Subject: Three-seat garden swing for next season

Hello,

Our garden-centre customers keep asking for a traditional swing seat: a cushioned bench for three that hangs in its own stand, under a cloth canopy with a scalloped edge. Most buyers are families with a small lawn or patio. We expect to sell 30,000 a year and can pay about €70 each, delivered to our warehouse.

It should carry two adults and a child, 180 kg together, wherever they sit. Allow 1,200 mm clear between the armrests, and put the front of the seat 400 to 550 mm above the ground. It must swing 15 degrees each way without lifting a foot of the stand. Keep 50 mm free between the moving bench and the stand, beside and behind it, so that no hand is caught. A 250 N push on the side of the stand, at the top, must not bend anything permanently, even with people aboard.

Standing still, it may take up 2.0 m by 1.4 m. Many buyers have a pergola at 2.2 m, and the canopy must clear that at any angle. The canopy should tilt at least 30 degrees either way of level, without tools. It must not drop when released, and must stay put in a breeze.

It goes home in one carton no longer than 1.9 m, and the buyer puts it together with ordinary hand tools. Two people carry it, so we want the product at 28 kg or less. It stays out in rain and sun from spring to autumn.

The maker is a tube-furniture works with its own sewing room. It has no press tooling that can shape the side of a tube, and fitting work on the line has to stay simple.

Please send us a proposal.

Regards,
Purchasing, garden furniture

# The design

**What the sitters do to the frame**

The 180 kg and a bench of about 17 kg make 1,900 N. If people crowd to one end, two thirds of that hangs on one side, so I size each suspension point for 1,300 N. Each leg on that side then carries 650 N plus its share of the stand, about 700 N. I size the seat itself for 2,000 N, and also for that load on its front edge, because people sit down there first. People will haul themselves up by the hanging arms, so those get 200 N sideways.

The 250 N push makes the stand a portal frame. With free feet, each end takes 125 N at 1.5 m, or 188 N m at the top corner.

**A stand that packs flat and does not rack**

Straight legs could run up to a fitting at each end of a top tube. That puts the joint at the corner, where the 188 N m is greatest. Instead the top bar turns down 420 mm at each end, and the legs clamp to these ends lower down. The corner is then plain bent tube.

The bar is 32 x 2 mm. The eyes hang 99 mm inboard of the legs, so 1,300 N gives 128 N m there. The push adds 165 N m at the same place. Together they make 220 MPa on 1,331 mm³, within a tenth of S235's 235 MPa, so the bar is to be worked out again with the stand in point 1. A 1.2 mm wall would see 340 MPa.

The legs are 32 x 1.2 mm and splay 25 degrees, which puts the feet 504 mm in front of and behind the axis. Left unbraced, a leg would see 700 N x 470 mm at its knee, or 382 MPa. A side brace 435 mm up the leg leaves 700 N x 184 mm, or 149 MPa. Its bolt hole runs sideways, on the neutral axis of that bending.

A rear brace of 19 x 1.2 mm S355 joins the rear legs. Its ends turn down along the legs and take two bolts each, so its corners resist racking. It comes as two identical halves, joined at mid-span over an inner tube. In a sideways push the bending passes through zero there.

**Joining round tube to round tube**

Two round tubes touch along a line and would rock. Pressing a hollow into the leg is ruled out by the tooling, so a 1.5 mm rolled saddle is welded to each leg. Two saddles wrap 160 degrees each round the bar and stop short of meeting, so two M8 bolts can draw them tight. Sleeves welded through the legs take the bolts' squeeze, which would otherwise crush the 1.2 mm wall.

**Hanging the bench**

Chains are cheap but let the bench pitch as people shift. I use a front and a rear tube arm on each side. With the armrest they close a triangle, so bench and arms swing as one body.

Bearings at the top would add parts and fitting work. A coil spring with hooked ends gives a soft seat and a pivot in one piece: its upper hook rocks in a rod eye that hangs over the bar. With 6.5 mm wire, 33 mm mean diameter and 8 coils the rate is about 60 N/mm, or 17 mm of stretch at 1,000 N. Bending in the hook is 1,300 N x 14.9 mm, or about 720 MPa, and an estimated 900 MPa with the effect of its curvature. The bar leaves the hook no room to lift out of its eye.

**A bench that folds for the carton**

A welded one-piece bench would be an L, 510 mm by 445 mm, and would fill the carton with air. Seat and back are therefore separate frames, linked at their rear corner. Bolting on the armrests fixes the angle at 100 degrees.

The seat's front tube spans 1,290 mm. With 2,000 N on it, 2,000 x 1,290 / 8 gives 323 N m. In 25 x 3 mm S355 that is 316 MPa; a 1.2 mm wall would see over 600 MPa. The back is lightly loaded and stays at 25 x 1.2 mm in S235.

As the seat rail sags, its ends turn. The link plates stand 3 mm off the frames and slide on shoulder screws at the back's pivot, so they are not bent by this.

**Holding a canopy that wants to drop**

The canopy weighs about 4 kg, with its middle 100 mm ahead of the pivots and 50 mm above them. At the worst tilt that is a lever of 112 mm, so it pulls round with about 4.4 N m. A plain friction clamp at 2 N m of hand torque gives about 1,250 N. At a friction of 0.2 and 19 mm radius, two joints hold 9.5 N m, which leaves little for wind. Face teeth hold about 30 N m each at the same clamp force.

There are 36 teeth, so the canopy locks every 10 degrees. Lugs stop it at 35 degrees either way. Two turns of the knob free the teeth by 2.5 mm, but a spring under the knob still presses with about 100 N. That gives 4.8 N m over both joints before friction, so the canopy clicks round instead of dropping. The fixed disc's spigot carries it even with the knob out.

**What 30,000 a year and €70 allow**

Aluminium tube would save weight, but costs several times as much per kilogram. The price keeps the frame in welded steel tube.

- Tubes are cut, draw-bent and drilled in jigs. The 32 mm tubes bend at 100 mm radius, about three diameters. Side braces, arms and armrests have their ends pressed flat, which saves separate end fittings.
- Brackets and link plates are stamped. Eyes are bent from 8 mm rod.
- All tube steelwork is powder coated after welding, and closed tubes have 4 mm vents.
- Connectors, lock discs and knobs are moulded in PA6-GF30, with draft and no undercuts. Foot caps and plugs are a hard TPE.
- Slings, cushion covers and canopy are cut flat and sewn. The slings are bands stretched over the coated frames. Pillow skins are shaped over a form.

Bolts, nuts, washers, weld nuts, shoulder screws, pillow inserts and tapes are bought. So are the four hooked ground pegs of 8 mm rod, and the four hooked anchors for a paved patio, that go into each carton. Structural bolts are M6 and M8 only, so the buyer needs two hexagon keys, one 10 mm and two 13 mm spanners, and a screwdriver. The pegs take a hammer. The anchors take a drill for stone, which is more than the hand tools asked for.

**Putting it together**

The factory welds and coats the frames, presses in discs and caps, and draws on the slings. The buyer:

1. bolts the legs to the top bar, adds the side and rear braces, then pegs or anchors all four legs to the ground;
2. hooks on the springs and arms;
3. links seat and back, adds the armrests and bolts the bench to the arms;
4. ties on the cushions, then fits one canopy side, slides on the long bars and fits the other side;
5. closes the cover's flaps round the long bars.

**Check against the request**

- Load, 180 kg: missed by estimate, and to be tested once resized. The front tube sees 279 MPa with all of it on the front edge. The armrest is then the tightest piece, at an estimated 300 MPa in S355 if both sides share evenly. With two thirds on one side it sees 300 x 4 / 3 = 400 MPa, so it must be made stronger. For three people of 100 kg it is missed: on the front edge they would bring the front tube to 465 MPa.
- Width between armrests: met, 1,321 mm between the nut caps.
- Seat front: met, about 478 mm unladen and 460 mm with the springs stretched.
- Swing, 15 degrees: met by calculation. The feet lift at about atan(504 / 1,473) = 19 degrees, a little later with the stand's weight. Nothing stops a harder swing, so each leg has a hole near its foot for the hook of a peg or an anchor. At 30 degrees, with two thirds of the load on one side, that side pulls 548 N sideways and 950 N down. Its peg must then hold (548 x 1,473 - 950 x 504) / 1,008 = 326 N, a little less with the stand's weight; this is to be tested.
- Hand room, 50 mm: met at the bench and its arms, with 67 mm beside the stand and about 60 mm over the rear brace when the springs are stretched and the seat rail sags. Missed at the springs, which hang under 40 mm from the top bar's bends, 1.4 m up.
- Sideways push, 250 N: missed by estimate with people aboard, and to be tested once resized. The rear brace should begin to yield at about 280 N. The open front also leaves the stand soft, with an estimated 30 mm of sway at 250 N. The sitters' weight then leans with it, like a further 1,900 x 30 / 1,500 = 38 N. That makes 288 N, which also brings the top bar to about 239 MPa, so both must be resized with the stand.
- Space: met, 1,735 x 1,230 mm standing still, and 1,916 mm high at the steepest tilt.
- Canopy: 35 degrees each way, met. The teeth should hold it when released, by a narrow margin before friction; that and wind are to be tested. The knob also needs a stop at two turns: at three, the spring's hold falls to 4.2 N m before friction, under the canopy's 4.4.
- Carton: met on length; the longest piece is the top bar with its discs, 1,664 mm. Packing it all into one carton is still to be laid out.
- Hand tools: met on a lawn. Missed on paving, where the anchors take a drill for stone.
- Mass, 28 kg: missed, at an estimated 32.5 kg. The thick seat tubes alone add about 3.3 kg over a 1.2 mm wall, and I keep them for strength. Pegs and anchors add about 0.8 kg to the carton.
- Weather: coated steel, vents and drains; life outdoors is to be tested. Cushion fillings that drain and a sun-fast cloth have yet to be chosen.
- Price: not costed; the delivered cost must be worked out against €70 before release. Steel tube, pressed ends, hook pivots and standard bolts serve it.

**What has to be done next**

The model that follows has neither the stronger frame of point 1, the pegs and anchors of point 2, the sleeves of point 3 nor the knob stop of point 5; all five points hold up its release.

1. Three adults will use it, and 300 kg on the front edge gives 279 x 300 / 180 = 465 MPa, past S355. Resize seat frame, armrests, springs and stand for that load, also with two thirds of it on one side, and the stand for the 250 N push on top of that; it adds mass.
2. Test the hold of the ground pegs in a lawn, and of the anchors in paving, in a swing beyond 19 degrees.
3. Work out the cut of a sewn sleeve round each spring and eye, closed from the top bar's bend to the arms, so that its cloth follows the bench, and test that it keeps hands out in full swing.
4. Ask Purchasing whether the product may exceed 28 kg, or whether to cost aluminium tube. Ask too whether patio buyers may be told to drill, or whether to work out ballast for the feet.
5. Add a stop that ends the knob's travel at two turns once it is fitted, and test the canopy's hold there.

design.py (build123d, millimetres) builds the pieces and their assembly, and ends with product, the parts list, where each made piece names the folder of its shop programs. Part 1 of 2:

FILE: design.py
"""Three-seat garden swing: a bolted tube stand, a bench on two springs and a tilting canopy."""
from functools import cache
from math import asin, cos, degrees, pi, radians, sin, sqrt, tan

from build123d import *


# Tubes: outside diameter and wall
LEG, TOP, SLIM, REST = (32, 1.2), (32, 2), (19, 1.2), (22, 1.5)
SEAT, BACK, THIN, SPACER, SLEEVE = (25, 3), (25, 1.2), (16, 1.5), (16, 3.5), (13, 2)
M6_HOLE, M8_HOLE = 6.6, 9  # ISO 273
FLAT, FLAT_END = 50, 14  # a pressed end's length; its hole from the tip
VENT, VENT_AT = 4, 100  # drain hole of a closed tube or a cap
CLOTH, HEM_R, BINDING = 0.5, 40, 8
LAP, STITCH, TURN_IN, FOLD_R, LOOP_R, TAPE_T = 20, 0.2, 10, 1, 5, 2  # seams, hems and hook-and-loop tape

# Stand
STAND_X, KNEE_Z, KNEE_R, SPLAY = 800, 1020, 100, 25
LEG_TOP, CRADLE_T, CRADLE_WRAP = 1255, 1.5, 160  # the saddle is welded on the round leg instead of being pressed into it
SLEEVE_OUT, SLEEVE_PLAY = 1, 0.2
BAR_Z, BAR_END, BAR_R, LEG_BOLTS = 1500, 1080, 100, (1225, 1100)
SIDE_BRACE_AT, REAR_BOLTS, BRACE_AT, BRACE_END = 435, (115, 185), 270, 90  # up the leg from its foot
BRACE_R, SPLICE_BOLT = 57, 25
SPLICE_L = 160
FOOT_Z, CAP_H, CAP_WALL, CAP_FLOOR, CAP_RIM = 11, 18, 2.5, 3, 4
SOLE, SOLE_T = (52, 46), 3.5
ANCHOR_AT = 35  # a cross hole in each leg takes the hook of a ground peg
PLUG_H, PLUG_WALL = 10, 2.5
GRIP, LEAD_IN, RIBS, RIB_R, RIB_H = 0.8, 2, 8, 0.8, 0.25  # caps and plugs are GRIP tight on the diameter, and ribbed
EYE_D, EYE_R, EYE_ROOM, EYE_PLAY, EYE_GAP = 8, 12, 14, 0.5, 2  # the gap is in degrees

# Bench: each frame lies in its own XY plane, open toward -y, with the sitters on +z
FRAME_X, FRAME_R = 645, 62.5
SEAT_AT, SEAT_SLOPE, SEAT_L = (170, 322), 10, 510
BACK_AT, BACK_LEAN, BACK_L = (176, 360), 20, 445
LINK_PITCH, LINK_T, LINK_W, LINK_TAIL = 28, 2.5, 26, 24
LINK_GAP, SHOULDER_HOLE = 3, 8.4  # each link plate stands off the frames, and slides on the back's pivot as the seat sags
DRAIN_AT = 16  # at the foot of the back's side tubes
REST_ON_BACK, REST_ON_SEAT, REST_CORNER, REST_R = 260, 340, (-272, 642), 90
SPACER_L, SPACER_LIP = 35, 2.5
COPE, STRUT_COPE, STRUT_DROP, STRUT_RUN = 7, 9, 35, 110
STRUT_X = FRAME_X / 3  # between the sitters
SLING_X, RAIL_NUT_T, RAIL_NUT = 580, 2, (10, 11)
WIRE, COIL_R, COIL_PITCH, COILS = 6.5, 16.5, 7, 8  # 60 N/mm
NECK_R, CURL, HOOK_WRAP = 13, 135, 190  # a hook's mouth just passes the eye's rod
SWING = 18  # to each side; such a swing has no stop, and is pegged down for harder use

# Cushions
PAD_L, PAD_T, PAD_R, PAD_FRONT, SEAM, HOOD_L = 484, 50, 20, 558, 6, 100
SKIRT_H, SKIRT_NOTCH, SKIRT_TAPER = 150, (45, 130, 100), 5  # a notch: width at its top, at the hem; height
TIE_W, TIE_TAIL, SEAT_TIE, BACK_TIE = 12, 60, 105, 35
PILLOW_W, PILLOW_H, PILLOW_T, CORE_R = 410, 270, 110, 60
PILLOWS = [(488.5, 265, -62, 28), (-478, 265.5, 56, 28)]  # x, along the seat, turn, lean

# Canopy: its frame lies in its own XY plane, about the middle of the cover
COVER_X, COVER_Y, CANOPY_R, CANOPY_AHEAD, CANOPY_TILT = 856, 575, 40, 100, 5
STUB, PLUG_IN, SLEEVE_X, SIDE_ROOM = 150, 110, 690, 4
VALANCE_H, VALANCE_NOTCH, VALANCE_WRAP, VALANCE_TAPER = 150, (34, 110, 112), 30, 26

# Tilt joint: z runs outward from the bracket's face, y up
PIVOT_Z, DISC_R, RISE, TILT_MAX = 1472, 28, 50, 35
BRACKET_T, BRACKET_W, BRACKET_TOP, BRACKET_L = 4, 26, 30, 115
TEETH, TEETH_R, TEETH_Z, TOOTH, TOOTH_SLOPE = 36, (16, 22), 6, 0.8, 0.055
WALL, PLATE, DRAFT, PLAY, TIGHT = 2.5, 5, 0.75, 0.4, 0.1
LOCK_R, LOCK_TAIL, PEG_D, PEGS, SPIGOT_D, STUD_HOLE = 23, 48, 10, (17.5, -40), 13, 8.4
LUG_R, LUG_END, LUG_GAP = (23.6, 27.5), 9, 1
SADDLE_W, SADDLE_T, SADDLE_WRAP, SADDLE_BOLT = 17, 3, 3, 19
KNOB_R, KNOB_H, KNOB_NECK, BOSS_R, LOBES, LOBE_R, STUD_L = 22, 19.5, 11.5, 9.5, 5, 7, 35
STUD_PITCH, KNOB_OFF = 1.25, 10  # M8; so far out, the stud has left its nut
RELEASE, DETENT_D, DETENT_WIRE, DETENT_FREE = 2.5, 26, 2.5, 30  # 100 N on the teeth with the knob loose
CLINCH_HOLE = 10.5  # for a self-clinching nut M8

# Bought fasteners by thread: ISO 7380 head, its height, key; ISO 7040 flats, hexagon, height; ISO 7089 bore, outside
HEADS, NUTS = {6: (10.5, 3.3, 4), 8: (14, 4.4, 5)}, {6: (10, 5.2, 7), 8: (13, 6.8, 9.2)}
WASHERS, WASHER_T, NUT_CAP = {6: (6.4, 12), 8: (8.4, 16)}, 1.6, (18, 21)
LINK_WASHER_D = 17  # DIN 7349 M6, as thick as LINK_GAP
PAN, SHOULDER, SHOULDER_THREAD, PAN_SLOT = (13, 3.1), (8, 8), (6, 9), 1.6  # DIN 923 M6: diameter and length of each

# Places that follow from the sizes
X, Y, Z = Vector(1, 0, 0), Vector(0, 1, 0), Vector(0, 0, 1)
UP = (Align.CENTER, Align.CENTER, Align.MIN)
DOWN_LEG = Vector(0, sin(radians(SPLAY)), -cos(radians(SPLAY)))
KNEE = Vector(0, (LEG[0] + TOP[0]) / 2 + CRADLE_T, KNEE_Z)
FOOT = KNEE + DOWN_LEG * ((FOOT_Z - KNEE_Z) / DOWN_LEG.Z)
ON_SOLE = Plane(Z * FOOT_Z / DOWN_LEG.Z, x_dir=X, z_dir=Z.rotate(Axis.X, -SPLAY))  # the ground, seen from a leg's end
SIDE_BOLT, BRACE_X = FOOT - DOWN_LEG * SIDE_BRACE_AT, STAND_X - (LEG[0] + SLIM[0]) / 2
ON_SEAT = Pos(0, *SEAT_AT) * Rot(-SEAT_SLOPE, 0, 0) * Rot(0, 0, 180)
ON_BACK = Pos(0, *BACK_AT) * Rot(90 - BACK_LEAN, 0, 0)
FRAME_OUT, DECK = FRAME_X + SEAT[0] / 2, SEAT[0] / 2 + CLOTH
LINK_OUT = FRAME_OUT + LINK_GAP + LINK_T
REST_X, CORNER = FRAME_OUT + SPACER_L + REST[1], Vector(0, *REST_CORNER)
REST_REAR, REST_FOOT = (ON_BACK * Pos(0, REST_ON_BACK)).position, (ON_SEAT * Pos(0, REST_ON_SEAT)).position
TO_REAR, TO_FOOT = (REST_REAR - CORNER).normalized(), (REST_FOOT - CORNER).normalized()
REST_FRONT = CORNER + (TO_REAR + TO_FOOT).normalized() * (REST_R / sin(radians(TO_REAR.get_angle(TO_FOOT) / 2)) - REST_R)
REAR_ARM_X, FRONT_ARM_X = REST_X + REST[1] + SLIM[1], REST_X + REST[0] / 2 + SLIM[1]
HOOK_X, SWING_Z = (REAR_ARM_X + FRONT_ARM_X) / 2, BAR_Z - TOP[0] / 2 - EYE_ROOM + WIRE / 2
EYE_WRAP_R, EYE_DROP = (TOP[0] + EYE_D) / 2 + EYE_PLAY, TOP[0] / 2 + EYE_ROOM + EYE_D / 2 - EYE_R - EYE_PLAY
EYE_LEAN = degrees(asin((EYE_WRAP_R - EYE_R) / EYE_DROP))
HOOK_R, HOOK_Z = NECK_R * sqrt(2) + NECK_R - COIL_R, (COILS / 2 + CURL / 360) * COIL_PITCH + NECK_R  # from the middle of the spring
SPRING_Z = SWING_Z - HOOK_R - HOOK_Z
APEX = Z * (SPRING_Z - HOOK_Z - sqrt((HOOK_R - WIRE / 2) ** 2 - (FRONT_ARM_X + SLIM[1] - HOOK_X) ** 2) - M8_HOLE / 2)
SIDE_BRACE_L, FRONT_ARM_L, REAR_ARM_L = 2 * SIDE_BOLT.Y, (APEX - REST_FRONT).length, (APEX - REST_REAR).length
SEAM_Z, PAD_TOP = DECK + PAD_T / 2, BACK_L + DECK
JOINT_X, CANOPY_X = STAND_X + TOP[0] / 2 + BRACKET_T, COVER_X - SIDE_ROOM
WEB, FLOOR = TEETH_Z - 2 * TOOTH, TEETH_Z + 2 * TOOTH  # the faces that the two rings of teeth stand on
LOCK_Z, BAR_OUT, DETENT_L = FLOOR + PLATE, CANOPY_X - JOINT_X, KNOB_H - WALL
SADDLE_FLOOR, SPACER_HALF = BAR_OUT - THIN[0] / 2 - SADDLE_T, (SPACER_L + SPACER_LIP) / 2
ON_PIVOT = Pos(0, 0, PIVOT_Z) * Rot(-CANOPY_TILT, 0, 0)
ON_CANOPY = ON_PIVOT * Pos(0, -CANOPY_AHEAD, RISE)
COVER_GAP = SLIM[0] / 2 + CLOTH  # from the middle of the bars up to the cover
COVER_R = CANOPY_R + COVER_GAP + CLOTH
LONG_BAR_X, RAIL_X, SLEEVE_HALF = CANOPY_X - STUB + PLUG_IN, FRAME_OUT - RAIL_NUT_T, (LEG[0] + SLEEVE_OUT) / 2

# Centre lines of the tubes, corner by corner
LEG_PATH = [Vector(0, KNEE.Y, LEG_TOP), KNEE, FOOT]
BAR_PATH = [Vector(x, 0, z) for x, z in ((-STAND_X, BAR_END), (-STAND_X, BAR_Z), (STAND_X, BAR_Z), (STAND_X, BAR_END))]
BRACE_PATH = [Vector(0, 0), Vector(BRACE_X, 0), Vector(BRACE_X, BRACE_AT - BRACE_END)]
REST_PATH = [REST_REAR + TO_REAR * FLAT_END, CORNER, REST_FOOT + TO_FOOT * FLAT_END]
BACK_STRUT = BACK_L / 2 - STRUT_COPE
STRUT_WAY = Vector(0, STRUT_RUN, -STRUT_DROP)
STRUT_HALF = [Y * SEAT_L / -2 + step for step in (STRUT_WAY.normalized() * STRUT_COPE, STRUT_WAY)]
STRUT_PATH = STRUT_HALF + [Vector(0, -p.Y, p.Z) for p in STRUT_HALF[::-1]]
SIDE_BAR_PATH = [Vector(x, y) for x, y in ((-STUB, -COVER_Y), (0, -COVER_Y), (0, COVER_Y), (-STUB, COVER_Y))]


def frame_path(length):
    return [Vector(x, y) for x, y in ((-FRAME_X, COPE), (-FRAME_X, length), (FRAME_X, length), (FRAME_X, COPE))]


def strut_path(length):
    return [Z * -FLAT_END, Z * (length + FLAT_END)]


# Holes in the tubes: diameter, middle, way, and how far the drill reaches to each side
def through(d, places, way, size):
    return [(d, Vector(p), way, size[0] / 2 + 1) for p in places]


def one_wall(d, places, way, size):
    return [(d, Vector(p) - way * (size[0] / 2 - 1), way, 3) for p in places]


FRONT_LEG_HOLES = through(SLEEVE[0] + SLEEVE_PLAY, [(0, KNEE.Y, z) for z in LEG_BOLTS], Y, LEG) + through(M6_HOLE, [SIDE_BOLT], X, LEG)
FRONT_LEG_HOLES += through(M8_HOLE, [FOOT - DOWN_LEG * ANCHOR_AT], X, LEG)
REAR_LEG_HOLES = FRONT_LEG_HOLES + through(M6_HOLE, [FOOT - DOWN_LEG * s for s in REAR_BOLTS], X, LEG)
BAR_HOLES = through(M8_HOLE, [(x, 0, z) for x in (-STAND_X, STAND_X) for z in LEG_BOLTS], Y, TOP)
BRACE_HOLES = through(M6_HOLE, [(BRACE_X, BRACE_AT - s) for s in REAR_BOLTS], X, SLIM) + through(M6_HOLE, [X * SPLICE_BOLT], Z, SLIM)
SPLICE_HOLES = through(M6_HOLE, [X * -SPLICE_BOLT, X * SPLICE_BOLT], Z, THIN)
REST_HOLES = through(M8_HOLE, [REST_FRONT], X, REST)
FRAME_NOTCHES = through(SEAT[0], [X * -FRAME_X, X * FRAME_X], X, SEAT)
SEAT_HOLES = FRAME_NOTCHES + [h for x in (-FRAME_X, FRAME_X) for h in through(M6_HOLE, [(x, LINK_PITCH)], X, SEAT) + through(M8_HOLE, [(x, REST_ON_SEAT)], X, SEAT)]
BACK_HOLES = FRAME_NOTCHES + through(M8_HOLE, [(x, REST_ON_BACK) for x in (-FRAME_X, FRAME_X)], X, BACK)
BACK_HOLES += one_wall(VENT, [(x, DRAIN_AT) for x in (-FRAME_X, FRAME_X)], Z, BACK)
RAIL_HOLES = one_wall(VENT, [X * (SLING_X + FRAME_X) / 2], Z, SEAT)
STRUT_HOLES = through(SEAT[0], [Y * s * SEAT_L / 2 for s in (-1, 1)], X, SLIM) + one_wall(VENT, [Z * -STRUT_DROP], Z, SLIM)
BACK_STRUT_HOLES = through(BACK[0], [X * s * BACK_L / 2 for s in (-1, 1)], Y, SLIM) + one_wall(VENT, [(0, 0)], Z, SLIM)
SPACER_HOLES = through(SEAT[0], [X * (SPACER_L + SEAT[0] / 2 - SPACER_HALF)], Y, SPACER)
SIDE_BAR_HOLES = through(M6_HOLE, [Y * (CANOPY_AHEAD + s * SADDLE_BOLT) for s in (-1, 1)], X, THIN)


# Outlines of flat pieces: x, y and the radius of each corner
def scallops(half, top, depth, count, notch, taper):
    narrow, wide, high = notch
    side = [(half - taper, -depth, HEM_R), (half, top, 0)]
    dips = [(wide / -2, -depth, HEM_R), (narrow / -2, high - depth, narrow / 2), (narrow / 2, high - depth, narrow / 2), (wide / 2, -depth, HEM_R)]
    return [(-x, y, r) for x, y, r in side[::-1]] + [(half * (2 * k / count - 1) + x, y, r) for k in range(1, count) for x, y, r in dips] + side


def valance_outline(half, count):
    return scallops(half - CANOPY_R + VALANCE_WRAP, 0, VALANCE_H, count, VALANCE_NOTCH, VALANCE_TAPER)


LINK_PIVOT = (ON_SEAT.inverse() * ON_BACK).position
LINK_HOLES = [(M6_HOLE, (0, 0)), (M6_HOLE, (LINK_PITCH, 0)), (SHOULDER_HOLE, (LINK_PIVOT.Y, LINK_PIVOT.Z))]
_w, _tip, _top = LINK_W / 2, LINK_PITCH + LINK_TAIL, LINK_PIVOT.Z + LINK_TAIL / 1.5
LINK_OUTLINE = [(-_w, -_w, 12), (_tip, -_w, 8), (_tip, _w, 8), (_w, _w, 12), (_w, _top, 8), (-_w, _top, 8)]
_w = BRACKET_W / 2
BRACKET_OUTLINE = [(-_w, -BRACKET_L, 5), (_w, -BRACKET_L, 5), (_w, BRACKET_TOP, 12), (-_w, BRACKET_TOP, 12)]
SKIRT_OUTLINE = scallops(FRAME_OUT, 0, SKIRT_H, 3, SKIRT_NOTCH, SKIRT_TAPER)


def rounded(outline):
    with BuildSketch() as sketch:
        Polygon(*[(x, y) for x, y, r in outline], align=None)
        for x, y, r in outline:
            if r:
                fillet(sketch.vertices().sort_by_distance((x, y))[0], r)
    return sketch.sketch


def drills(holes):
    return [Solid.make_cylinder(d / 2, 2 * reach, Plane(at - way * reach, z_dir=way)) for d, at, way, reach in holes]


def tube(path, size, holes=(), radius=0):
    """A round tube along the corners of path."""
    with BuildPart() as part:
        with BuildLine() as line:
            FilletPolyline(*path, radius=radius) if radius else Line(*path)
        across = (path[1] - path[0]).cross(path[2] - path[1]) if radius else None
        for edge in line.edges():
            with BuildSketch(Plane(edge @ 0, x_dir=across, z_dir=edge % 0)):
                Circle(size[0] / 2)
                Circle(size[0] / 2 - size[1], mode=Mode.SUBTRACT)
            extrude(amount=edge.length) if edge.geom_type == GeomType.LINE else sweep(path=edge)
        if holes:
            add(drills(holes), mode=Mode.SUBTRACT)
    return part.part


def tips(path):
    return [Plane(a, x_dir=X, z_dir=b - a) for a, b in (path[:2], path[:-3:-1])]


def pressed_holes(path, size, d):
    ends = tips(path)
    return through(d, [end.offset(FLAT_END).origin for end in ends], X, (2 * size[1],)) + one_wall(VENT, [ends[1].offset(VENT_AT).origin], -ends[1].y_dir, size)


def pressed_tube(path, size, holes, radius=0):
    """A tube in the YZ plane with both ends pressed flat."""
    d, wall = size
    wide, run = pi * (d - wall) / 2 + wall, 1.2 * d
    first, last = (end.offset(FLAT + run).origin for end in tips(path))
    with BuildPart() as part:
        add(tube([first, *path[1:-1], last], size, radius=radius))
        for end in tips(path):
            with BuildSketch(end):
                SlotOverall(wide, 2 * wall, rotation=90)
            extrude(amount=FLAT)
            with BuildSketch(end.offset(FLAT)):
                SlotOverall(wide, 2 * wall, rotation=90)
            with BuildSketch(end.offset(FLAT + run)):
                Circle(d / 2)
            loft(ruled=True)
            with BuildSketch(end.offset(FLAT)):
                Rectangle(0.1, wide - 2 * wall)
            with BuildSketch(end.offset(FLAT + run)):
                Circle(d / 2 - wall)
            loft(ruled=True, mode=Mode.SUBTRACT)
        add(drills(holes), mode=Mode.SUBTRACT)
    return part.part


def strut(length, hole):
    return pressed_tube(strut_path(length), SLIM, pressed_holes(strut_path(length), SLIM, hole))


# ---- Stand
def make_front_leg():
    return tube(LEG_PATH, LEG, FRONT_LEG_HOLES, KNEE_R)


def make_rear_leg():
    return tube(LEG_PATH, LEG, REAR_LEG_HOLES, KNEE_R)


def make_leg_saddle():
    """Two of them close round the top bar as a socket."""
    with BuildPart() as part:
        with BuildSketch(Plane.YZ), Locations((TOP[0] / 2, BAR_END)):
            Rectangle(CRADLE_T, LEG_TOP - BAR_END, align=Align.MIN)
        revolve(revolution_arc=CRADLE_WRAP / 2)
        mirror(about=Plane.YZ)
        add(drills(through(M8_HOLE, [(0, TOP[0] / 2, z) for z in LEG_BOLTS], Y, SLEEVE)), mode=Mode.SUBTRACT)
    return part.part


def make_leg_sleeve():  # takes the bolt's squeeze through the leg to the saddle
    return tube([X * -SLEEVE_HALF, X * SLEEVE_HALF], SLEEVE)


def make_top_bar():
    return tube(BAR_PATH, TOP, BAR_HOLES, BAR_R)


def make_side_brace():
    return strut(SIDE_BRACE_L, M6_HOLE)


def make_rear_brace():
    return tube(BRACE_PATH, SLIM, BRACE_HOLES, BRACE_R)


def make_splice():
    return tube([X * SPLICE_L / -2, X * SPLICE_L / 2], THIN, SPLICE_HOLES)


def make_hanger_eye():
    """A link that hangs over the top bar and is welded on top; the bar leaves the spring's hook no room to lift out."""
    with BuildPart() as part:
        with BuildLine(Plane.YZ) as path:
            over = CenterArc((0, 0), EYE_WRAP_R, 90 - EYE_GAP, EYE_GAP - 90 - EYE_LEAN)
            under = CenterArc((0, -EYE_DROP), EYE_R, -EYE_LEAN, 2 * EYE_LEAN - 180)
            back = CenterArc((0, 0), EYE_WRAP_R, 180 + EYE_LEAN, EYE_GAP - 90 - EYE_LEAN)
            Line(over @ 1, under @ 0)
            Line(under @ 1, back @ 0)
        with BuildSketch(Plane(path.wire() @ 0, z_dir=path.wire() % 0)):
            Circle(EYE_D / 2)
        sweep()
    return part.part


def turned(*corners):
    with BuildPart() as part:
        with BuildSketch(Plane.XZ):
            Polygon(*corners, align=None)
        revolve()
    return part.part


def gripping(radius, height, out):
    """A drafted plug (out = 1) or bore (out = -1) on z = 0 with its lead-in, and its ring of ribs."""
    top, slope = height - LEAD_IN, tan(radians(DRAFT))
    body = turned((0, 0), (radius, 0), (radius - out * top * slope, top), (radius - out * GRIP, height), (0, height))
    rib = turned((0, 0), (RIB_R, 0), (RIB_R - (top - LEAD_IN) * slope, top - LEAD_IN), (0, top))
    return body, [place * rib for place in PolarLocations(radius + out * (RIB_H - RIB_R), RIBS).locations]

def make_foot_cap():
    """A shoe with a level sole; the tube's whole end stands on the wall of its hollow heel."""
    bore, ribs = gripping((LEG[0] - GRIP) / 2, CAP_H, -1)
    with BuildPart() as part:
        with BuildSketch(Plane.XY.offset(CAP_H)):
            SlotOverall(*SOLE, rotation=90)
        extrude(amount=-3 * CAP_H, taper=-DRAFT)
        split(bisect_by=ON_SOLE.offset(SOLE_T), keep=Keep.BOTTOM)
        with BuildSketch(Plane.XY.offset(CAP_H)):
            Circle(LEG[0] / 2 + CAP_WALL)
        extrude(amount=-3 * CAP_H, taper=-DRAFT)
        split(bisect_by=ON_SOLE)
        add(bore, mode=Mode.SUBTRACT)
        add(ribs)
        for z, r in ((0, VENT / 2), (-CAP_FLOOR, LEG[0] / 2 + CAP_WALL - CAP_RIM)):
            with BuildSketch(Plane.XY.offset(z)):
                Circle(r)
            extrude(amount=-2 * CAP_H, taper=-DRAFT, mode=Mode.SUBTRACT)
    return part.part


def plug(size, drain=True):
    """Closes a tube's end; its head lies under z = 0."""
    radius = (size[0] + GRIP) / 2 - size[1]
    shank, ribs = gripping(radius, PLUG_H, 1)
    with BuildPart() as part:
        with Locations(Z * -PLUG_WALL):
            Cylinder((size[0] - PLAY) / 2, PLUG_WALL, align=UP)
        fillet(part.edges().sort_by(Axis.Z)[0], PLUG_WALL / 2)
        add([shank, *ribs])
        with BuildSketch():
            Circle(radius - PLUG_WALL)
        extrude(amount=PLUG_H, taper=-DRAFT, mode=Mode.SUBTRACT)
        if drain:
            Cylinder(VENT / 2, 2 * PLUG_H, mode=Mode.SUBTRACT)
    return part.part


def make_leg_plug():
    return plug(LEG, drain=False)


def make_bar_plug():
    return plug(TOP)


def make_brace_plug():
    return plug(SLIM)

# ---- Bench
def make_spring():
    """Extension spring about its middle; each end curls inward to a nearly closed hook that is smaller than the coil."""
    coil = Edge.make_helix(COIL_PITCH, COILS / 2 * COIL_PITCH, COIL_R)
    curl = Edge.make_helix(COIL_PITCH, CURL / 360 * COIL_PITCH, NECK_R, coil @ 1 - X * NECK_R)
    ahead, root = Y.rotate(Axis.Z, CURL), Vector(-HOOK_R, 0, HOOK_Z)
    with BuildPart() as half:
        for turns in (coil, curl):
            with BuildSketch(Plane(turns @ 0, z_dir=Y)):
                Circle(WIRE / 2)
            sweep(path=turns, is_frenet=True)
        with BuildLine():
            TangentArc(curl @ 1, root, tangent=ahead)
            TangentArc(root, Z * HOOK_Z - X.rotate(Axis.Y, HOOK_WRAP) * HOOK_R, tangent=Z)
        with BuildSketch(Plane(curl @ 1, z_dir=ahead)):
            Circle(WIRE / 2)
        sweep()
    return half.part + half.part.rotate(Axis.X, 180)


def make_front_arm():
    return strut(FRONT_ARM_L, M8_HOLE)


def make_rear_arm():
    return strut(REAR_ARM_L, M8_HOLE)


def make_armrest():
    return pressed_tube(REST_PATH, REST, pressed_holes(REST_PATH, REST, M8_HOLE) + REST_HOLES, REST_R)


def make_seat_frame():
    return tube(frame_path(SEAT_L), SEAT, SEAT_HOLES, FRAME_R)


def make_back_frame():
    return tube(frame_path(BACK_L), BACK, BACK_HOLES, FRAME_R)


def make_seat_rail():
    return tube([X * -RAIL_X, X * RAIL_X], SEAT, RAIL_HOLES)


def make_back_rail():
    return tube([X * -RAIL_X, X * RAIL_X], BACK, RAIL_HOLES)


def make_seat_strut():
    return tube(STRUT_PATH, SLIM, STRUT_HOLES, BRACE_R)


def make_back_strut():
    return tube([X * -BACK_STRUT, X * BACK_STRUT], SLIM, BACK_STRUT_HOLES)


def make_link_plate():
    with BuildPart() as part:
        with BuildSketch():
            add(rounded(LINK_OUTLINE))
            for d, at in LINK_HOLES:
                with Locations(at):
                    Circle(d / 2, mode=Mode.SUBTRACT)
        extrude(amount=LINK_T)
    return part.part


def make_spacer():
    """Welded on a frame tube that runs along y; it carries the overhang, so that its bolt is only sheared."""
    return tube([X * -SPACER_HALF, X * SPACER_HALF], SPACER, SPACER_HOLES)


# ---- Cloth: cut flat, folded and sewn
def straights(wheels):
    """The runs of a strip that passes anticlockwise round wheels (y, z, radius); a negative radius turns it the other way."""
    runs = []
    for (y0, z0, r0), (y1, z1, r1) in zip(wheels, wheels[1:]):
        a, b = Vector(0, y0, z0), Vector(0, y1, z1)
        left = X.cross(b - a).normalized().rotate(Axis.X, degrees(asin((r0 - r1) / (b - a).length)))
        runs.append((a - left * r0, b - left * r1))
    return runs


def strip(width, wheels):
    runs = straights(wheels)
    with BuildPart() as part:
        with BuildLine():
            first = Line(*runs[0])
            for (a, b), (c, d) in zip(runs, runs[1:]):
                TangentArc(b, c, tangent=b - a)
                Line(c, d)
        with BuildSketch(Plane(first @ 0, x_dir=X, z_dir=first % 0)):
            Rectangle(width, CLOTH)
        sweep()
    return part.part


def band(*wheels):
    """Round these wheels and their mirror images, and shut by one lap seam underneath."""
    bottom = wheels[0][1] - wheels[0][2]
    return [(-LAP / 2, bottom + CLOTH + STITCH, 0), *wheels, *[(-y, z, r) for y, z, r in wheels[::-1]], (LAP / 2, bottom, 0)]


def hem(d, gap):
    """From y = 0 round a tube at y = -TIE_TAIL, and back to lap under itself."""
    r, knee = (d + CLOTH) / 2, 1.3 * d - TIE_TAIL
    return [(0, r, 0), (-TIE_TAIL, 0, r), (knee, r - CLOTH - gap - LOOP_R, -LOOP_R), (knee + LAP, r - CLOTH - gap, 0)]


ROUND_TUBE, ROUND_PAD = (SEAT[0] + CLOTH - TIGHT / 2) / 2, PAD_R - CLOTH / 2
ROUND_STRUT = (SEAT_L / 2 - STRUT_RUN - BRACE_R * tan(radians(STRUT_WAY.get_angle(Y) / 2)), BRACE_R - STRUT_DROP, BRACE_R + SLIM[0] / 2 + 1.5 * CLOTH + STITCH)
SEAT_SLING = (2 * SLING_X, band(ROUND_STRUT, (SEAT_L / 2, 0, ROUND_TUBE)))
BACK_SLING = (2 * SLING_X, band((BACK_L / 2, 0, ROUND_TUBE)))
CUSHION = (2 * FRAME_OUT, band(*[(PAD_L / 2 - PAD_R, s * (PAD_T / 2 - PAD_R), ROUND_PAD) for s in (-1, 1)]))
TIE, BAR_SLEEVE = (TIE_W, hem(SEAT[0], STITCH)), (2 * SLEEVE_X, hem(SLIM[0], TAPE_T))


def make_seat_sling():
    """Sewn into a band on the table, and drawn over the end of the coated frame."""
    return strip(*SEAT_SLING)


def make_back_sling():
    return strip(*BACK_SLING)


def make_cushion_panel():
    return strip(*CUSHION)


def make_tie():
    return strip(*TIE)


def make_bar_sleeve():
    """A flap that is pulled tight round a long bar and shut by its tape."""
    return strip(*BAR_SLEEVE)


def tray(halves, corner, radius, flaps):
    """A panel on z = 0 with flaps folded up; flaps: their straight heights on the sides -y, +x, +y and -x."""
    with BuildPart() as part:
        with BuildSketch():
            RectangleRounded(2 * halves[0], 2 * halves[1], corner)
        extrude(amount=CLOTH)
        for k, flap in enumerate(flaps):
            wide, out, r = halves[k % 2] - corner - FOLD_R, halves[1 - k % 2], radius + CLOTH / 2
            if flap:
                wheels = [(out - FOLD_R, CLOTH / 2, 0), (out, radius + CLOTH, r), (out + r, radius + CLOTH + flap, 0)]
                add(strip(2 * wide, wheels).rotate(Axis.Z, 180 + 90 * k))
    return part.part


GUSSET_DROP = (CLOTH + STITCH) / 2  # clears the lap of the panel
GUSSET = ((PAD_L / 2 - CLOTH, PAD_T / 2 - 2 * CLOTH - FOLD_R - GUSSET_DROP), PAD_R - CLOTH, FOLD_R, (TURN_IN, 0, TURN_IN, 0))
HOOD = ((FRAME_OUT - DECK, HOOD_L / 2), FOLD_R, DECK, (0, *[SEAM_Z + PAD_T / 2 - PAD_R] * 3))
CANOPY_TOP = ((COVER_X + COVER_GAP - FOLD_R, COVER_Y + COVER_GAP - FOLD_R), CANOPY_R + COVER_GAP - FOLD_R, FOLD_R, [TURN_IN] * 4)


def make_cushion_gusset():
    return tray(*GUSSET)


def make_hood():
    return tray(*HOOD)


def make_canopy_top():
    return tray(*CANOPY_TOP)


def pillow_form(grow=0):
    """Half a pillow: one patch that is fullest in the middle and runs out at the corners."""
    rows = [(t * (5 - t**2) / 4, 1 - (t**2 + t**4) / 2) for t in (k / 6 for k in range(-6, 7))]
    skin = Face.make_surface_from_array_of_points([[(u * PILLOW_W / 2, v * PILLOW_H / 2, a * b * PILLOW_T / 2 + grow) for v, b in rows] for u, a in rows])
    return Solid(Shell([skin, Face(skin.outer_wire())])).fix()


def make_pillow_panel():
    with BuildPart() as part:
        add(pillow_form(CLOTH))
        Box(PILLOW_W + 2 * SEAM, PILLOW_H + 2 * SEAM, CLOTH, align=UP)
        add(pillow_form(), mode=Mode.SUBTRACT)
    return part.part


PAD_SIZE = (2 * (FRAME_OUT - CLOTH), PAD_L - 2 * CLOTH, PAD_T - 2 * CLOTH, PAD_R - CLOTH)


def make_foam_pad():
    length, *section = PAD_SIZE
    with BuildPart() as part:
        with BuildSketch(Plane.YZ):
            RectangleRounded(*section)
        extrude(amount=length / 2, both=True)
    return part.part


def make_pillow_core():  # a fibre-filled insert
    with BuildPart() as part:
        add(pillow_form(-STITCH))
        split(bisect_by=Plane.XY)
        mirror(about=Plane.XY)
        with BuildSketch():
            RectangleRounded(PILLOW_W - SEAM, PILLOW_H - SEAM, CORE_R)
        extrude(amount=PILLOW_T, both=True, mode=Mode.INTERSECT)
    return part.part


def make_skirt():
    """Hangs from y = 0; above that it follows the cushion's front edge, where it is sewn on."""
    with BuildPart() as part:
        extrude(rounded(SKIRT_OUTLINE), CLOTH, dir=Z)
        revolve(part.faces().sort_by(Axis.Y)[-1], Axis(Z * -PAD_R, -X), SEAT_SLOPE)
        extrude(part.faces().filter_by(GeomType.PLANE).sort_by(Axis.Y)[-1], TURN_IN)
    return part.part


def drape(face, half, grow=0):
    """Cloth of this outline that hangs from y = 0, grown on both sides; its ends follow the corners of a canopy of that half size."""
    with BuildPart() as part:
        with BuildSketch(Plane(Z * -2 * COVER_R, x_dir=X, z_dir=-Y)):
            for out, mode in ((CLOTH + grow, Mode.ADD), (-grow, Mode.SUBTRACT)):
                RectangleRounded(2 * (half - CANOPY_R + COVER_R + out), 4 * COVER_R + 2 * out, COVER_R + out, mode=mode)
        extrude(amount=VALANCE_H + 1)
        extrude(face, COVER_R, both=True, mode=Mode.INTERSECT)
    return part.part


def valance(half, count):
    return drape(rounded(valance_outline(half, count)), half)


def make_long_valance():
    return valance(COVER_X, 3)


def make_side_valance():
    return valance(COVER_Y, 2)


def binding(outline, half):
    """Bias tape, folded over a scalloped edge."""
    cloth = rounded(outline)
    edge = offset(cloth, CLOTH) - offset(cloth, -BINDING) - Rectangle(3 * half, 2 * TURN_IN)
    return drape(edge, half, CLOTH) - drape(cloth, half)


# ---- Canopy frame and tilt joints
def make_side_bar():
    return tube(SIDE_BAR_PATH, THIN, SIDE_BAR_HOLES, CANOPY_R)


def make_long_bar():
    """Slips over the ends of the side bars, and is captive between their bends."""
    return tube([X * -LONG_BAR_X, X * LONG_BAR_X], SLIM)


def make_bracket():
    with BuildPart() as part:
        with BuildSketch():
            add(rounded(BRACKET_OUTLINE))
            Circle(CLINCH_HOLE / 2, mode=Mode.SUBTRACT)
            with Locations(*[(0, y) for y in PEGS]):
                Circle(PEG_D / 2, mode=Mode.SUBTRACT)
        extrude(amount=-BRACKET_T)
    return part.part


@cache
def face_teeth():
    """A ring of radial teeth about z = 0, their flanks running to the axis."""
    with BuildPart() as groove:
        for r in (TEETH_R[0] - 1, TEETH_R[1] + 1):
            with BuildSketch(Plane.XZ.offset(r)):
                wide, deep = r * tan(pi / TEETH), r * TOOTH_SLOPE
                Polygon((0, -deep), (wide, deep), (-wide, deep), align=None)
        loft(ruled=True)
    with BuildPart() as part:
        with BuildSketch(Plane.XY.offset(TOOTH)):
            Circle(TEETH_R[1])
            Circle(TEETH_R[0], mode=Mode.SUBTRACT)
        extrude(amount=-3 * TOOTH)
        with PolarLocations(0, TEETH):
            add(groove.part, mode=Mode.SUBTRACT)
    return part.part


def tombstone(radius, top, corner):
    return rounded([(-radius, -radius, radius - 0.5), (radius, -radius, radius - 0.5), (radius, top, corner), (-radius, top, corner)])


def stop_lug():
    """An arc whose flat end meets the tail of the lock disc at full tilt."""
    with BuildPart() as part:
        with BuildSketch(Plane.XY.offset(FLOOR)):
            Circle(LUG_R[1])
            Circle(LUG_R[0], mode=Mode.SUBTRACT)
            with Locations((BRACKET_W / 2 - FLOOR * tan(radians(DRAFT)), -LUG_END)):
                Rectangle(DISC_R, DISC_R, align=(Align.MIN, Align.MAX), mode=Mode.INTERSECT)
        extrude(amount=LUG_GAP - FLOOR, taper=DRAFT)
    return part.part.rotate(Axis.Z, TILT_MAX)


def make_connector():
    """The moving toothed half: a saddle for the side bar, two pockets that hold nuts, and two stop lugs."""
    bolts = [(s * SADDLE_BOLT, RISE) for s in (-1, 1)]
    with BuildPart() as part:
        extrude(Pos(Z * FLOOR) * tombstone(DISC_R, RISE + (SADDLE_W + 1) / 2, (SADDLE_W + 1) / 2), PLATE, taper=DRAFT)
        with BuildSketch(Plane.XY.offset(LOCK_Z)), Locations(Y * RISE):
            SlotCenterToCenter(2 * SADDLE_BOLT, SADDLE_W)
        extrude(amount=SADDLE_FLOOR + SADDLE_T + SADDLE_WRAP - LOCK_Z, taper=DRAFT)
        with Locations(Pos(Z * TEETH_Z) * Rot(0, 180, 0)):
            add(face_teeth())
        with BuildSketch(Plane.XY.offset(SADDLE_FLOOR)):
            with Locations(Y * RISE):
                Rectangle(2 * SADDLE_BOLT - NUTS[6][0] - WALL, SADDLE_W - 2 * WALL - 1)
            with Locations(*bolts):
                RegularPolygon(NUTS[6][0] / 2 + WALL, 6, major_radius=False, mode=Mode.SUBTRACT)
                RegularPolygon((NUTS[6][0] + PLAY) / 2, 6, major_radius=False)
        extrude(amount=-SADDLE_FLOOR, taper=-DRAFT, mode=Mode.SUBTRACT)
        with BuildSketch(Plane.XY.offset(SADDLE_FLOOR)), Locations(*bolts):
            Circle(M6_HOLE / 2)
        extrude(amount=2 * PLATE, taper=-DRAFT, mode=Mode.SUBTRACT)
        with BuildSketch(Plane.XY.offset(FLOOR)):
            Circle(BOSS_R)
        extrude(amount=WEB + PLAY - FLOOR, taper=DRAFT)
        add([stop_lug(), stop_lug().mirror(Plane.YZ)])
        Cylinder((SPIGOT_D + PLAY) / 2, 3 * LOCK_Z, mode=Mode.SUBTRACT)
        with Locations((0, RISE, BAR_OUT)):
            Cylinder(THIN[0] / 2, 3 * DISC_R, rotation=(0, 90, 0), mode=Mode.SUBTRACT)
    return part.part


def make_lock_disc():
    """The fixed toothed half: two pegs are pressed into the bracket, and its spigot carries the canopy even with the knob out."""
    with BuildPart() as part:
        with BuildSketch():
            Circle(LOCK_R)
            RectangleRounded(BRACKET_W, LOCK_TAIL, PLATE, align=(Align.CENTER, Align.MAX))
        extrude(amount=WEB, taper=DRAFT)
        with Locations(Z * TEETH_Z):
            add(face_teeth())
        with BuildSketch(Plane.XY.offset(WEB)):
            Circle(SPIGOT_D / 2)
        extrude(amount=LOCK_Z - PLAY - WEB, taper=DRAFT)
        with Locations(*[(0, y, -BRACKET_T) for y in PEGS]):
            Cylinder((PEG_D + TIGHT) / 2, BRACKET_T, align=UP)
            Cylinder(PEG_D / 2 - WALL, BRACKET_T, align=UP, mode=Mode.SUBTRACT)
        with BuildSketch():
            Circle(STUD_HOLE / 2)
        extrude(amount=LOCK_Z, taper=-DRAFT, mode=Mode.SUBTRACT)
    return part.part


def lobes(less):
    with BuildSketch() as sketch:
        Circle(KNOB_R - LOBE_R / 1.5 - less)
        with PolarLocations(KNOB_R - LOBE_R, LOBES, -90):
            Circle(LOBE_R - less)
        fillet(sketch.vertices(), 2 + less)
    return sketch.sketch


def make_knob():
    """A lobed grip moulded over the head of its stud."""
    skirt = KNOB_NECK / 2
    with BuildPart() as part:
        extrude(Pos(Z * skirt) * lobes(0), KNOB_H - skirt, taper=DRAFT)
        fillet(part.faces().sort_by(Axis.Z)[-1].edges(), 1.5)
        extrude(Pos(Z * skirt) * lobes(WALL), KNOB_H - skirt - WALL, taper=DRAFT, mode=Mode.SUBTRACT)
        with BuildSketch():
            Circle(BOSS_R)
        extrude(amount=KNOB_H - WALL, taper=-DRAFT)
        with Locations(Z * KNOB_NECK):
            add(make_hex_bolt(STUD_L), mode=Mode.SUBTRACT)
    return part.part


def make_detent_spring():
    """Lies under the knob and keeps the teeth in mesh, so that the loosened canopy clicks from step to step."""
    with BuildPart() as part:
        Cylinder(DETENT_D / 2, DETENT_L, align=UP)
        Cylinder(DETENT_D / 2 - DETENT_WIRE, DETENT_L, align=UP, mode=Mode.SUBTRACT)
    return part.part


# ---- Bought parts
def make_hex_bolt(length):  # ISO 4017 M8
    with BuildPart() as part:
        with BuildSketch():
            RegularPolygon(13 / 2, 6, major_radius=False)
        extrude(amount=5.3)
        with BuildSketch():
            Circle(4)
        extrude(amount=-length)
    return part.part


def make_bolt(d, length):
    head, high, key = HEADS[d]
    with BuildPart() as part:
        with BuildSketch(Plane.XZ):
            with BuildLine():
                Polyline((0.7 * key, high), (0, high), (0, -length), (d / 2, -length), (d / 2, 0), (head / 2, 0), (head / 2, high / 6))
                RadiusArc((head / 2, high / 6), (0.7 * key, high), -d * 0.8)
            make_face()
        revolve()
        with BuildSketch(Plane.XY.offset(high)):
            RegularPolygon(key / 2, 6, major_radius=False)
        extrude(amount=-0.6 * high, mode=Mode.SUBTRACT)
    return part.part


def make_nut(d):
    flats, hexagon, high = NUTS[d]
    with BuildPart() as part:
        with BuildSketch():
            RegularPolygon(flats / 2, 6, major_radius=False)
        extrude(amount=hexagon)
        Cylinder(0.47 * flats, high, align=UP)
        Cylinder(d / 2, high, align=UP, mode=Mode.SUBTRACT)
    return part.part


def make_washer(d):
    with BuildPart() as part:
        Cylinder(WASHERS[d][1] / 2, WASHER_T, align=UP)
        Cylinder(WASHERS[d][0] / 2, WASHER_T, align=UP, mode=Mode.SUBTRACT)
    return part.part


def make_link_washer():
    with BuildPart() as part:
        Cylinder(LINK_WASHER_D / 2, LINK_GAP, align=UP)
        Cylinder(WASHERS[6][0] / 2, LINK_GAP, align=UP, mode=Mode.SUBTRACT)
    return part.part


def make_pivot_screw():
    """Drawn tight on its shoulder, at z = 0, and locked by a patch on its thread; the link plate stays free on it."""
    with BuildPart() as part:
        Cylinder(SHOULDER[0] / 2, SHOULDER[1], align=UP)
        with Locations(Z * -SHOULDER_THREAD[1]):
            Cylinder(SHOULDER_THREAD[0] / 2, SHOULDER_THREAD[1], align=UP)
        with Locations(Z * SHOULDER[1]):
            Cylinder(PAN[0] / 2, PAN[1], align=UP)
        fillet(part.edges().sort_by(Axis.Z)[-1], PAN[1] / 3)
        with Locations(Z * (SHOULDER[1] + PAN[1])):
            Box(PAN_SLOT, 2 * PAN[0], 2 * PAN_SLOT, mode=Mode.SUBTRACT)
    return part.part

def make_clinch_nut():  # M8: the body stands on z = 0
    shank = (CLINCH_HOLE + 0.1) / 2
    with BuildPart() as part:
        with BuildSketch(Plane.XZ):
            Polygon((4, -2.2), (shank, -2.2), (shank, 0), (6.4, 0), (6.4, 5.5), (4, 5.5), align=None)
        revolve()
    return part.part


def make_rail_nut():  # round-base weld nut M6: the base's outer face lies on z = 0
    d, high = RAIL_NUT
    with BuildPart() as part:
        with BuildSketch(Plane.XZ):
            Polygon((3, 0), (3, -high), (d / 2, -high), (d / 2, -RAIL_NUT_T), (SEAT[0] / 2, -RAIL_NUT_T), (SEAT[0] / 2, 0), align=None)
        revolve()
    return part.part


def make_nut_cap():  # for an M8 nut
    (d, high), (flats, hexagon, _) = NUT_CAP, NUTS[8]
    with BuildPart() as part:
        Cylinder(d / 2, high, align=UP)
        fillet(part.edges().sort_by(Axis.Z)[-1], d / 3)
        Cylinder(flats / 2 - TIGHT, high - WALL, align=UP, mode=Mode.SUBTRACT)
        with BuildSketch():
            RegularPolygon(flats / 2 - TIGHT / 4, 6, major_radius=False)
        extrude(amount=hexagon + PLAY, mode=Mode.SUBTRACT)
    return part.part


def make_hook_tape():  # hook side and loop side, shut; it lies in the lap of a bar sleeve
    y, z, _ = BAR_SLEEVE[1][-1]
    with BuildPart() as part, Locations((0, y, z + CLOTH / 2)):
        Box(2 * SLEEVE_X, LAP, TAPE_T, align=(Align.CENTER, Align.MAX, Align.MIN))
    return part.part


def along(at, way, across=None):
    """The place whose z points along way."""
    return Plane(at, x_dir=across, z_dir=way).location


if __name__ == "__main__":
    SIDES = (1, -1)  # right, left
    legs = {way: [Pos(s * STAND_X, 0) * Rot(0, 0, turn) for s in SIDES] for way, turn in (("front", 180), ("rear", 0))}
    on_brace = along(FOOT - DOWN_LEG * BRACE_AT, X.cross(DOWN_LEG), X)
    joints = [along((s * JOINT_X, 0, PIVOT_Z), X * s, Y * s) for s in SIDES]

    tilted = [ON_PIVOT * along(X * s * JOINT_X, X * s, Y * s) for s in SIDES]
    pads = [ON_SEAT * Pos(0, PAD_FRONT - PAD_L / 2, SEAM_Z), ON_BACK * Pos(0, PAD_TOP - PAD_L / 2, SEAM_Z)]
    pillows = [ON_SEAT * Pos(-x, y, DECK + PAD_T) * Rot(0, 0, 180 + turn) * Rot(90 - lean, 0, 0) * Pos(0, PILLOW_H / 2 + SEAM) for x, y, turn, lean in PILLOWS]
    halves = (Rot(0, 0, 0), Rot(0, 180, 0))
    leg_places = legs["front"] + legs["rear"]
    rail_ends = [along(p + X * s * FRAME_OUT, X * s) for p in (ON_SEAT.position, ON_BACK.position) for s in SIDES]
    on_skirt = Pos((pads[0] * Pos(0, PAD_L / 2 - PAD_R, PAD_R - PAD_T / 2)).position) * Rot(90, 0, 0) * Pos(Z * PAD_R)
    on_cover = ON_CANOPY * Pos(Z * (COVER_GAP + CLOTH))
    long_edges = [on_cover * along(Y * -s * (COVER_Y + COVER_GAP + CLOTH), Y * -s, X * s) for s in SIDES]
    side_edges = [on_cover * along(X * s * (COVER_X + COVER_GAP + CLOTH), X * s, Y * s) for s in SIDES]
    sleeves = [ON_CANOPY * Rot(0, 0, turn) * Pos(Y * (TIE_TAIL - COVER_Y)) for turn in (0, 180)]

    # Bolted joints: thread, length, and for each bolt the middle of its head's seat, its way and its grip.
    # The leg bolts are drawn tight on their sleeves; the others pass through hollow tubes, work in shear and are only nipped up.
    leg_out, arm_out = STAND_X + LEG[0] / 2, REAR_ARM_X + SLIM[1]
    inner, sleeve_out = FRAME_X - SEAT[0] / 2, KNEE.Y + LEG[0] / 2 + SLEEVE_OUT
    bolts = {
        "Leg bolt": (8, 120, [(Vector(s * STAND_X, -sleeve_out, z), Y, 2 * sleeve_out) for s in SIDES for z in LEG_BOLTS]),
        "Side brace bolt": (6, 45, [(Vector(s * (leg_out + 2 * SLIM[1]), k * SIDE_BOLT.Y, SIDE_BOLT.Z), X * -s, LEG[0] + 2 * SLIM[1]) for s in SIDES for k in SIDES]),
        "Splice bolt": (6, 30, [((on_brace * Pos(s * SPLICE_BOLT, 0, -SLIM[0] / 2)).position, X.cross(DOWN_LEG), SLIM[0]) for s in SIDES]),
        "Rear brace bolt": (6, 65, [(FOOT - DOWN_LEG * k + X * s * leg_out, X * -s, LEG[0] + SLIM[0]) for s in SIDES for k in REAR_BOLTS]),
        "Link bolt": (6, 45, [((ON_SEAT * Pos(0, LINK_PITCH)).position + X * s * LINK_OUT, X * -s, LINK_OUT - inner) for s in SIDES]),
        "Armrest bolt": (8, 80, [(p + X * s * x, X * -s, x - inner) for p, x in ((REST_FOOT, REST_X + REST[1]), (REST_REAR, arm_out)) for s in SIDES]),
        "Arm bolt": (8, 40, [(REST_FRONT + X * s * (FRONT_ARM_X + SLIM[1]), X * -s, REST[0] + 2 * SLIM[1]) for s in SIDES]),
    }
    stacks = {d: [(f"{name}-{k + 1}", *b) for name, (size, _, rows) in bolts.items() if size == d for k, b in enumerate(rows)] for d in (6, 8)}

    def bolted(name):
        d, length, rows = bolts[name]
        bolt = make_hex_bolt(length) if name == "Leg bolt" else make_bolt(d, length)
        return [along(at, -way) * bolt for at, way, grip in rows]

    def behind(d, piece, gap):
        return [along(at + way * (grip + gap), way) * piece for _, at, way, grip in stacks[d]]

    def copies(piece, places):
        return [place * piece for place in places]

    assembly = Compound(children=[
        make_top_bar(),  # Top bar-1
        *copies(make_bar_plug(), [Pos(s * STAND_X, 0, BAR_END) for s in SIDES]),  # Bar plug
        *copies(make_hanger_eye(), [Pos(s * HOOK_X, 0, BAR_Z - EYE_PLAY) for s in SIDES]),  # Hanger eye
        *copies(make_bracket(), joints),  # Bracket
        *copies(make_clinch_nut(), [j * Pos(Z * -BRACKET_T) * Rot(0, 180, 0) for j in joints]),  # Clinch nut
        *copies(make_front_leg(), legs["front"]),  # Front leg
        *copies(make_rear_leg(), legs["rear"]),  # Rear leg
        *copies(make_leg_saddle(), leg_places),  # Leg saddle
        *copies(make_leg_sleeve(), [leg * Pos(0, sleeve_out - SLEEVE_HALF, z) * Rot(0, 0, 90) for leg in leg_places for z in LEG_BOLTS]),  # Leg sleeve
        *copies(make_foot_cap(), [leg * along(FOOT, -DOWN_LEG, X) for leg in leg_places]),  # Foot cap
        *copies(make_leg_plug(), [leg * along(LEG_PATH[0], -Z) for leg in leg_places]),  # Leg plug
        *copies(make_side_brace(), [along((s * (leg_out + SLIM[1]), -SIDE_BOLT.Y, SIDE_BOLT.Z), Y, -X) for s in SIDES]),  # Side brace
        *copies(make_rear_brace(), [on_brace * half for half in halves]),  # Rear brace
        *copies(make_brace_plug(), [on_brace * half * along(BRACE_PATH[-1], -Y) for half in halves]),  # Brace plug
        on_brace * make_splice(),  # Splice-1
        *copies(make_spring(), [Pos(s * HOOK_X, 0, SPRING_Z) * Rot(0, 0, 90 + 90 * s) for s in SIDES]),  # Spring
        *copies(make_front_arm(), [along(APEX + X * s * FRONT_ARM_X, REST_FRONT - APEX, X) for s in SIDES]),  # Front arm
        *copies(make_rear_arm(), [along(APEX + X * s * REAR_ARM_X, REST_REAR - APEX, X) for s in SIDES]),  # Rear arm
        *copies(make_armrest(), [Pos(X * s * REST_X) for s in SIDES]),  # Armrest
        *copies(make_spacer(), [on * Pos(s * k * (FRAME_OUT + SPACER_L - SPACER_HALF), y) * Rot(0, 90 + 90 * s * k, 0) for on, y, k in ((ON_SEAT, REST_ON_SEAT, -1), (ON_BACK, REST_ON_BACK, 1)) for s in SIDES]),  # Spacer
        ON_SEAT * make_seat_frame(),  # Seat frame-1
        ON_SEAT * make_seat_rail(),  # Seat rail-1
        *copies(make_seat_strut(), [ON_SEAT * Pos(s * STRUT_X, SEAT_L / 2) for s in SIDES]),  # Seat strut
        ON_BACK * make_back_frame(),  # Back frame-1
        ON_BACK * make_back_rail(),  # Back rail-1
        *copies(make_back_strut(), [ON_BACK * Pos(s * STRUT_X, BACK_L / 2) * Rot(0, 0, 90) for s in SIDES]),  # Back strut
        *copies(make_rail_nut(), rail_ends),  # Rail nut
        *copies(make_bolt(6, 16), [end * Pos(Z * (LINK_GAP + LINK_T)) for end in rail_ends[:2]]),  # Rail bolt
        *copies(make_pivot_screw(), rail_ends[2:]),  # Pivot screw
        *copies(make_link_washer(), [ON_SEAT * along((-s * FRAME_OUT, y, 0), X * -s) for s in SIDES for y in (0, LINK_PITCH)]),  # Link washer
        *copies(make_link_plate(), [ON_SEAT * along(X * x, X, Y) for x in (-LINK_OUT, LINK_OUT - LINK_T)]),  # Link plate
        ON_SEAT * Pos(0, SEAT_L / 2) * make_seat_sling(),  # Seat sling-1
        ON_BACK * Pos(0, BACK_L / 2) * make_back_sling(),  # Back sling-1
        *copies(make_foam_pad(), pads),  # Foam pad
        *copies(make_cushion_panel(), pads),  # Cushion panel
        *copies(make_cushion_gusset(), [pad * along((s * FRAME_OUT, 0, GUSSET_DROP), X * -s, Y) for pad in pads for s in SIDES]),  # Cushion gusset
        on_skirt * make_skirt(),  # Skirt-1
        on_skirt * binding(SKIRT_OUTLINE, FRAME_OUT + COVER_R),  # Skirt binding-1
        ON_BACK * Pos(0, BACK_L - HOOD_L / 2, -DECK - CLOTH) * make_hood(),  # Hood-1
        *copies(make_tie(), [on * Pos(s * k * (FRAME_X - TIE_TAIL), y) * Rot(0, 0, 90 * s * k) for on, y, k in ((ON_SEAT, SEAT_TIE, -1), (ON_BACK, BACK_TIE, 1)) for s in SIDES]),  # Tie
        *copies(make_pillow_core(), pillows),  # Pillow core
        *copies(make_pillow_panel(), [pillow * half for pillow in pillows for half in halves]),  # Pillow panel
        *copies(make_side_bar(), [ON_CANOPY * half * Pos(X * CANOPY_X) for half in halves]),  # Side bar
        *copies(make_long_bar(), [ON_CANOPY * Pos(Y * -s * COVER_Y) for s in SIDES]),  # Long bar
        on_cover * halves[1] * make_canopy_top(),  # Canopy top-1
        *copies(make_bar_sleeve(), sleeves),  # Bar sleeve
        *copies(make_hook_tape(), sleeves),  # Hook tape
        *copies(make_long_valance(), long_edges),  # Long valance
        *copies(make_side_valance(), side_edges),  # Side valance
        *copies(binding(valance_outline(COVER_X, 3), COVER_X), long_edges),  # Long binding
        *copies(binding(valance_outline(COVER_Y, 2), COVER_Y), side_edges),  # Side binding
        *copies(make_connector(), tilted),  # Connector
        *copies(make_bolt(6, 30), [t * Pos(k * SADDLE_BOLT, RISE, BAR_OUT + THIN[0] / 2) for t in tilted for k in SIDES]),  # Connector bolt
        *copies(make_nut(6), [t * along((k * SADDLE_BOLT, RISE, SADDLE_FLOOR), -Z, X) for t in tilted for k in SIDES]),  # Connector nut
        *copies(make_detent_spring(), [j * Pos(Z * LOCK_Z) for j in joints]),  # Detent spring
        *copies(make_lock_disc(), joints),  # Lock disc
        *copies(make_knob(), [j * Pos(Z * LOCK_Z) for j in joints]),  # Knob
        *copies(make_hex_bolt(STUD_L), [j * Pos(Z * (LOCK_Z + KNOB_NECK)) for j in joints]),  # Knob stud
        *bolted("Leg bolt"),  # Leg bolt
        *bolted("Side brace bolt"),  # Side brace bolt
        *bolted("Splice bolt"),  # Splice bolt
        *bolted("Rear brace bolt"),  # Rear brace bolt
        *bolted("Link bolt"),  # Link bolt
        *bolted("Armrest bolt"),  # Armrest bolt
        *bolted("Arm bolt"),  # Arm bolt
        *behind(6, make_washer(6), 0),  # Washer M6
        *behind(8, make_washer(8), 0),  # Washer M8
        *behind(6, make_nut(6), WASHER_T),  # Nut M6
        *behind(8, make_nut(8), WASHER_T),  # Nut M8
        *behind(8, make_nut_cap(), WASHER_T),  # Nut cap
    ])

    GREY, BLACK, MAUVE, LILAC, BROWN = "#4b4e52 paint", "black plastic", "#b79db8 fabric", "#b3b3cd fabric", "#9a5a32 fabric"
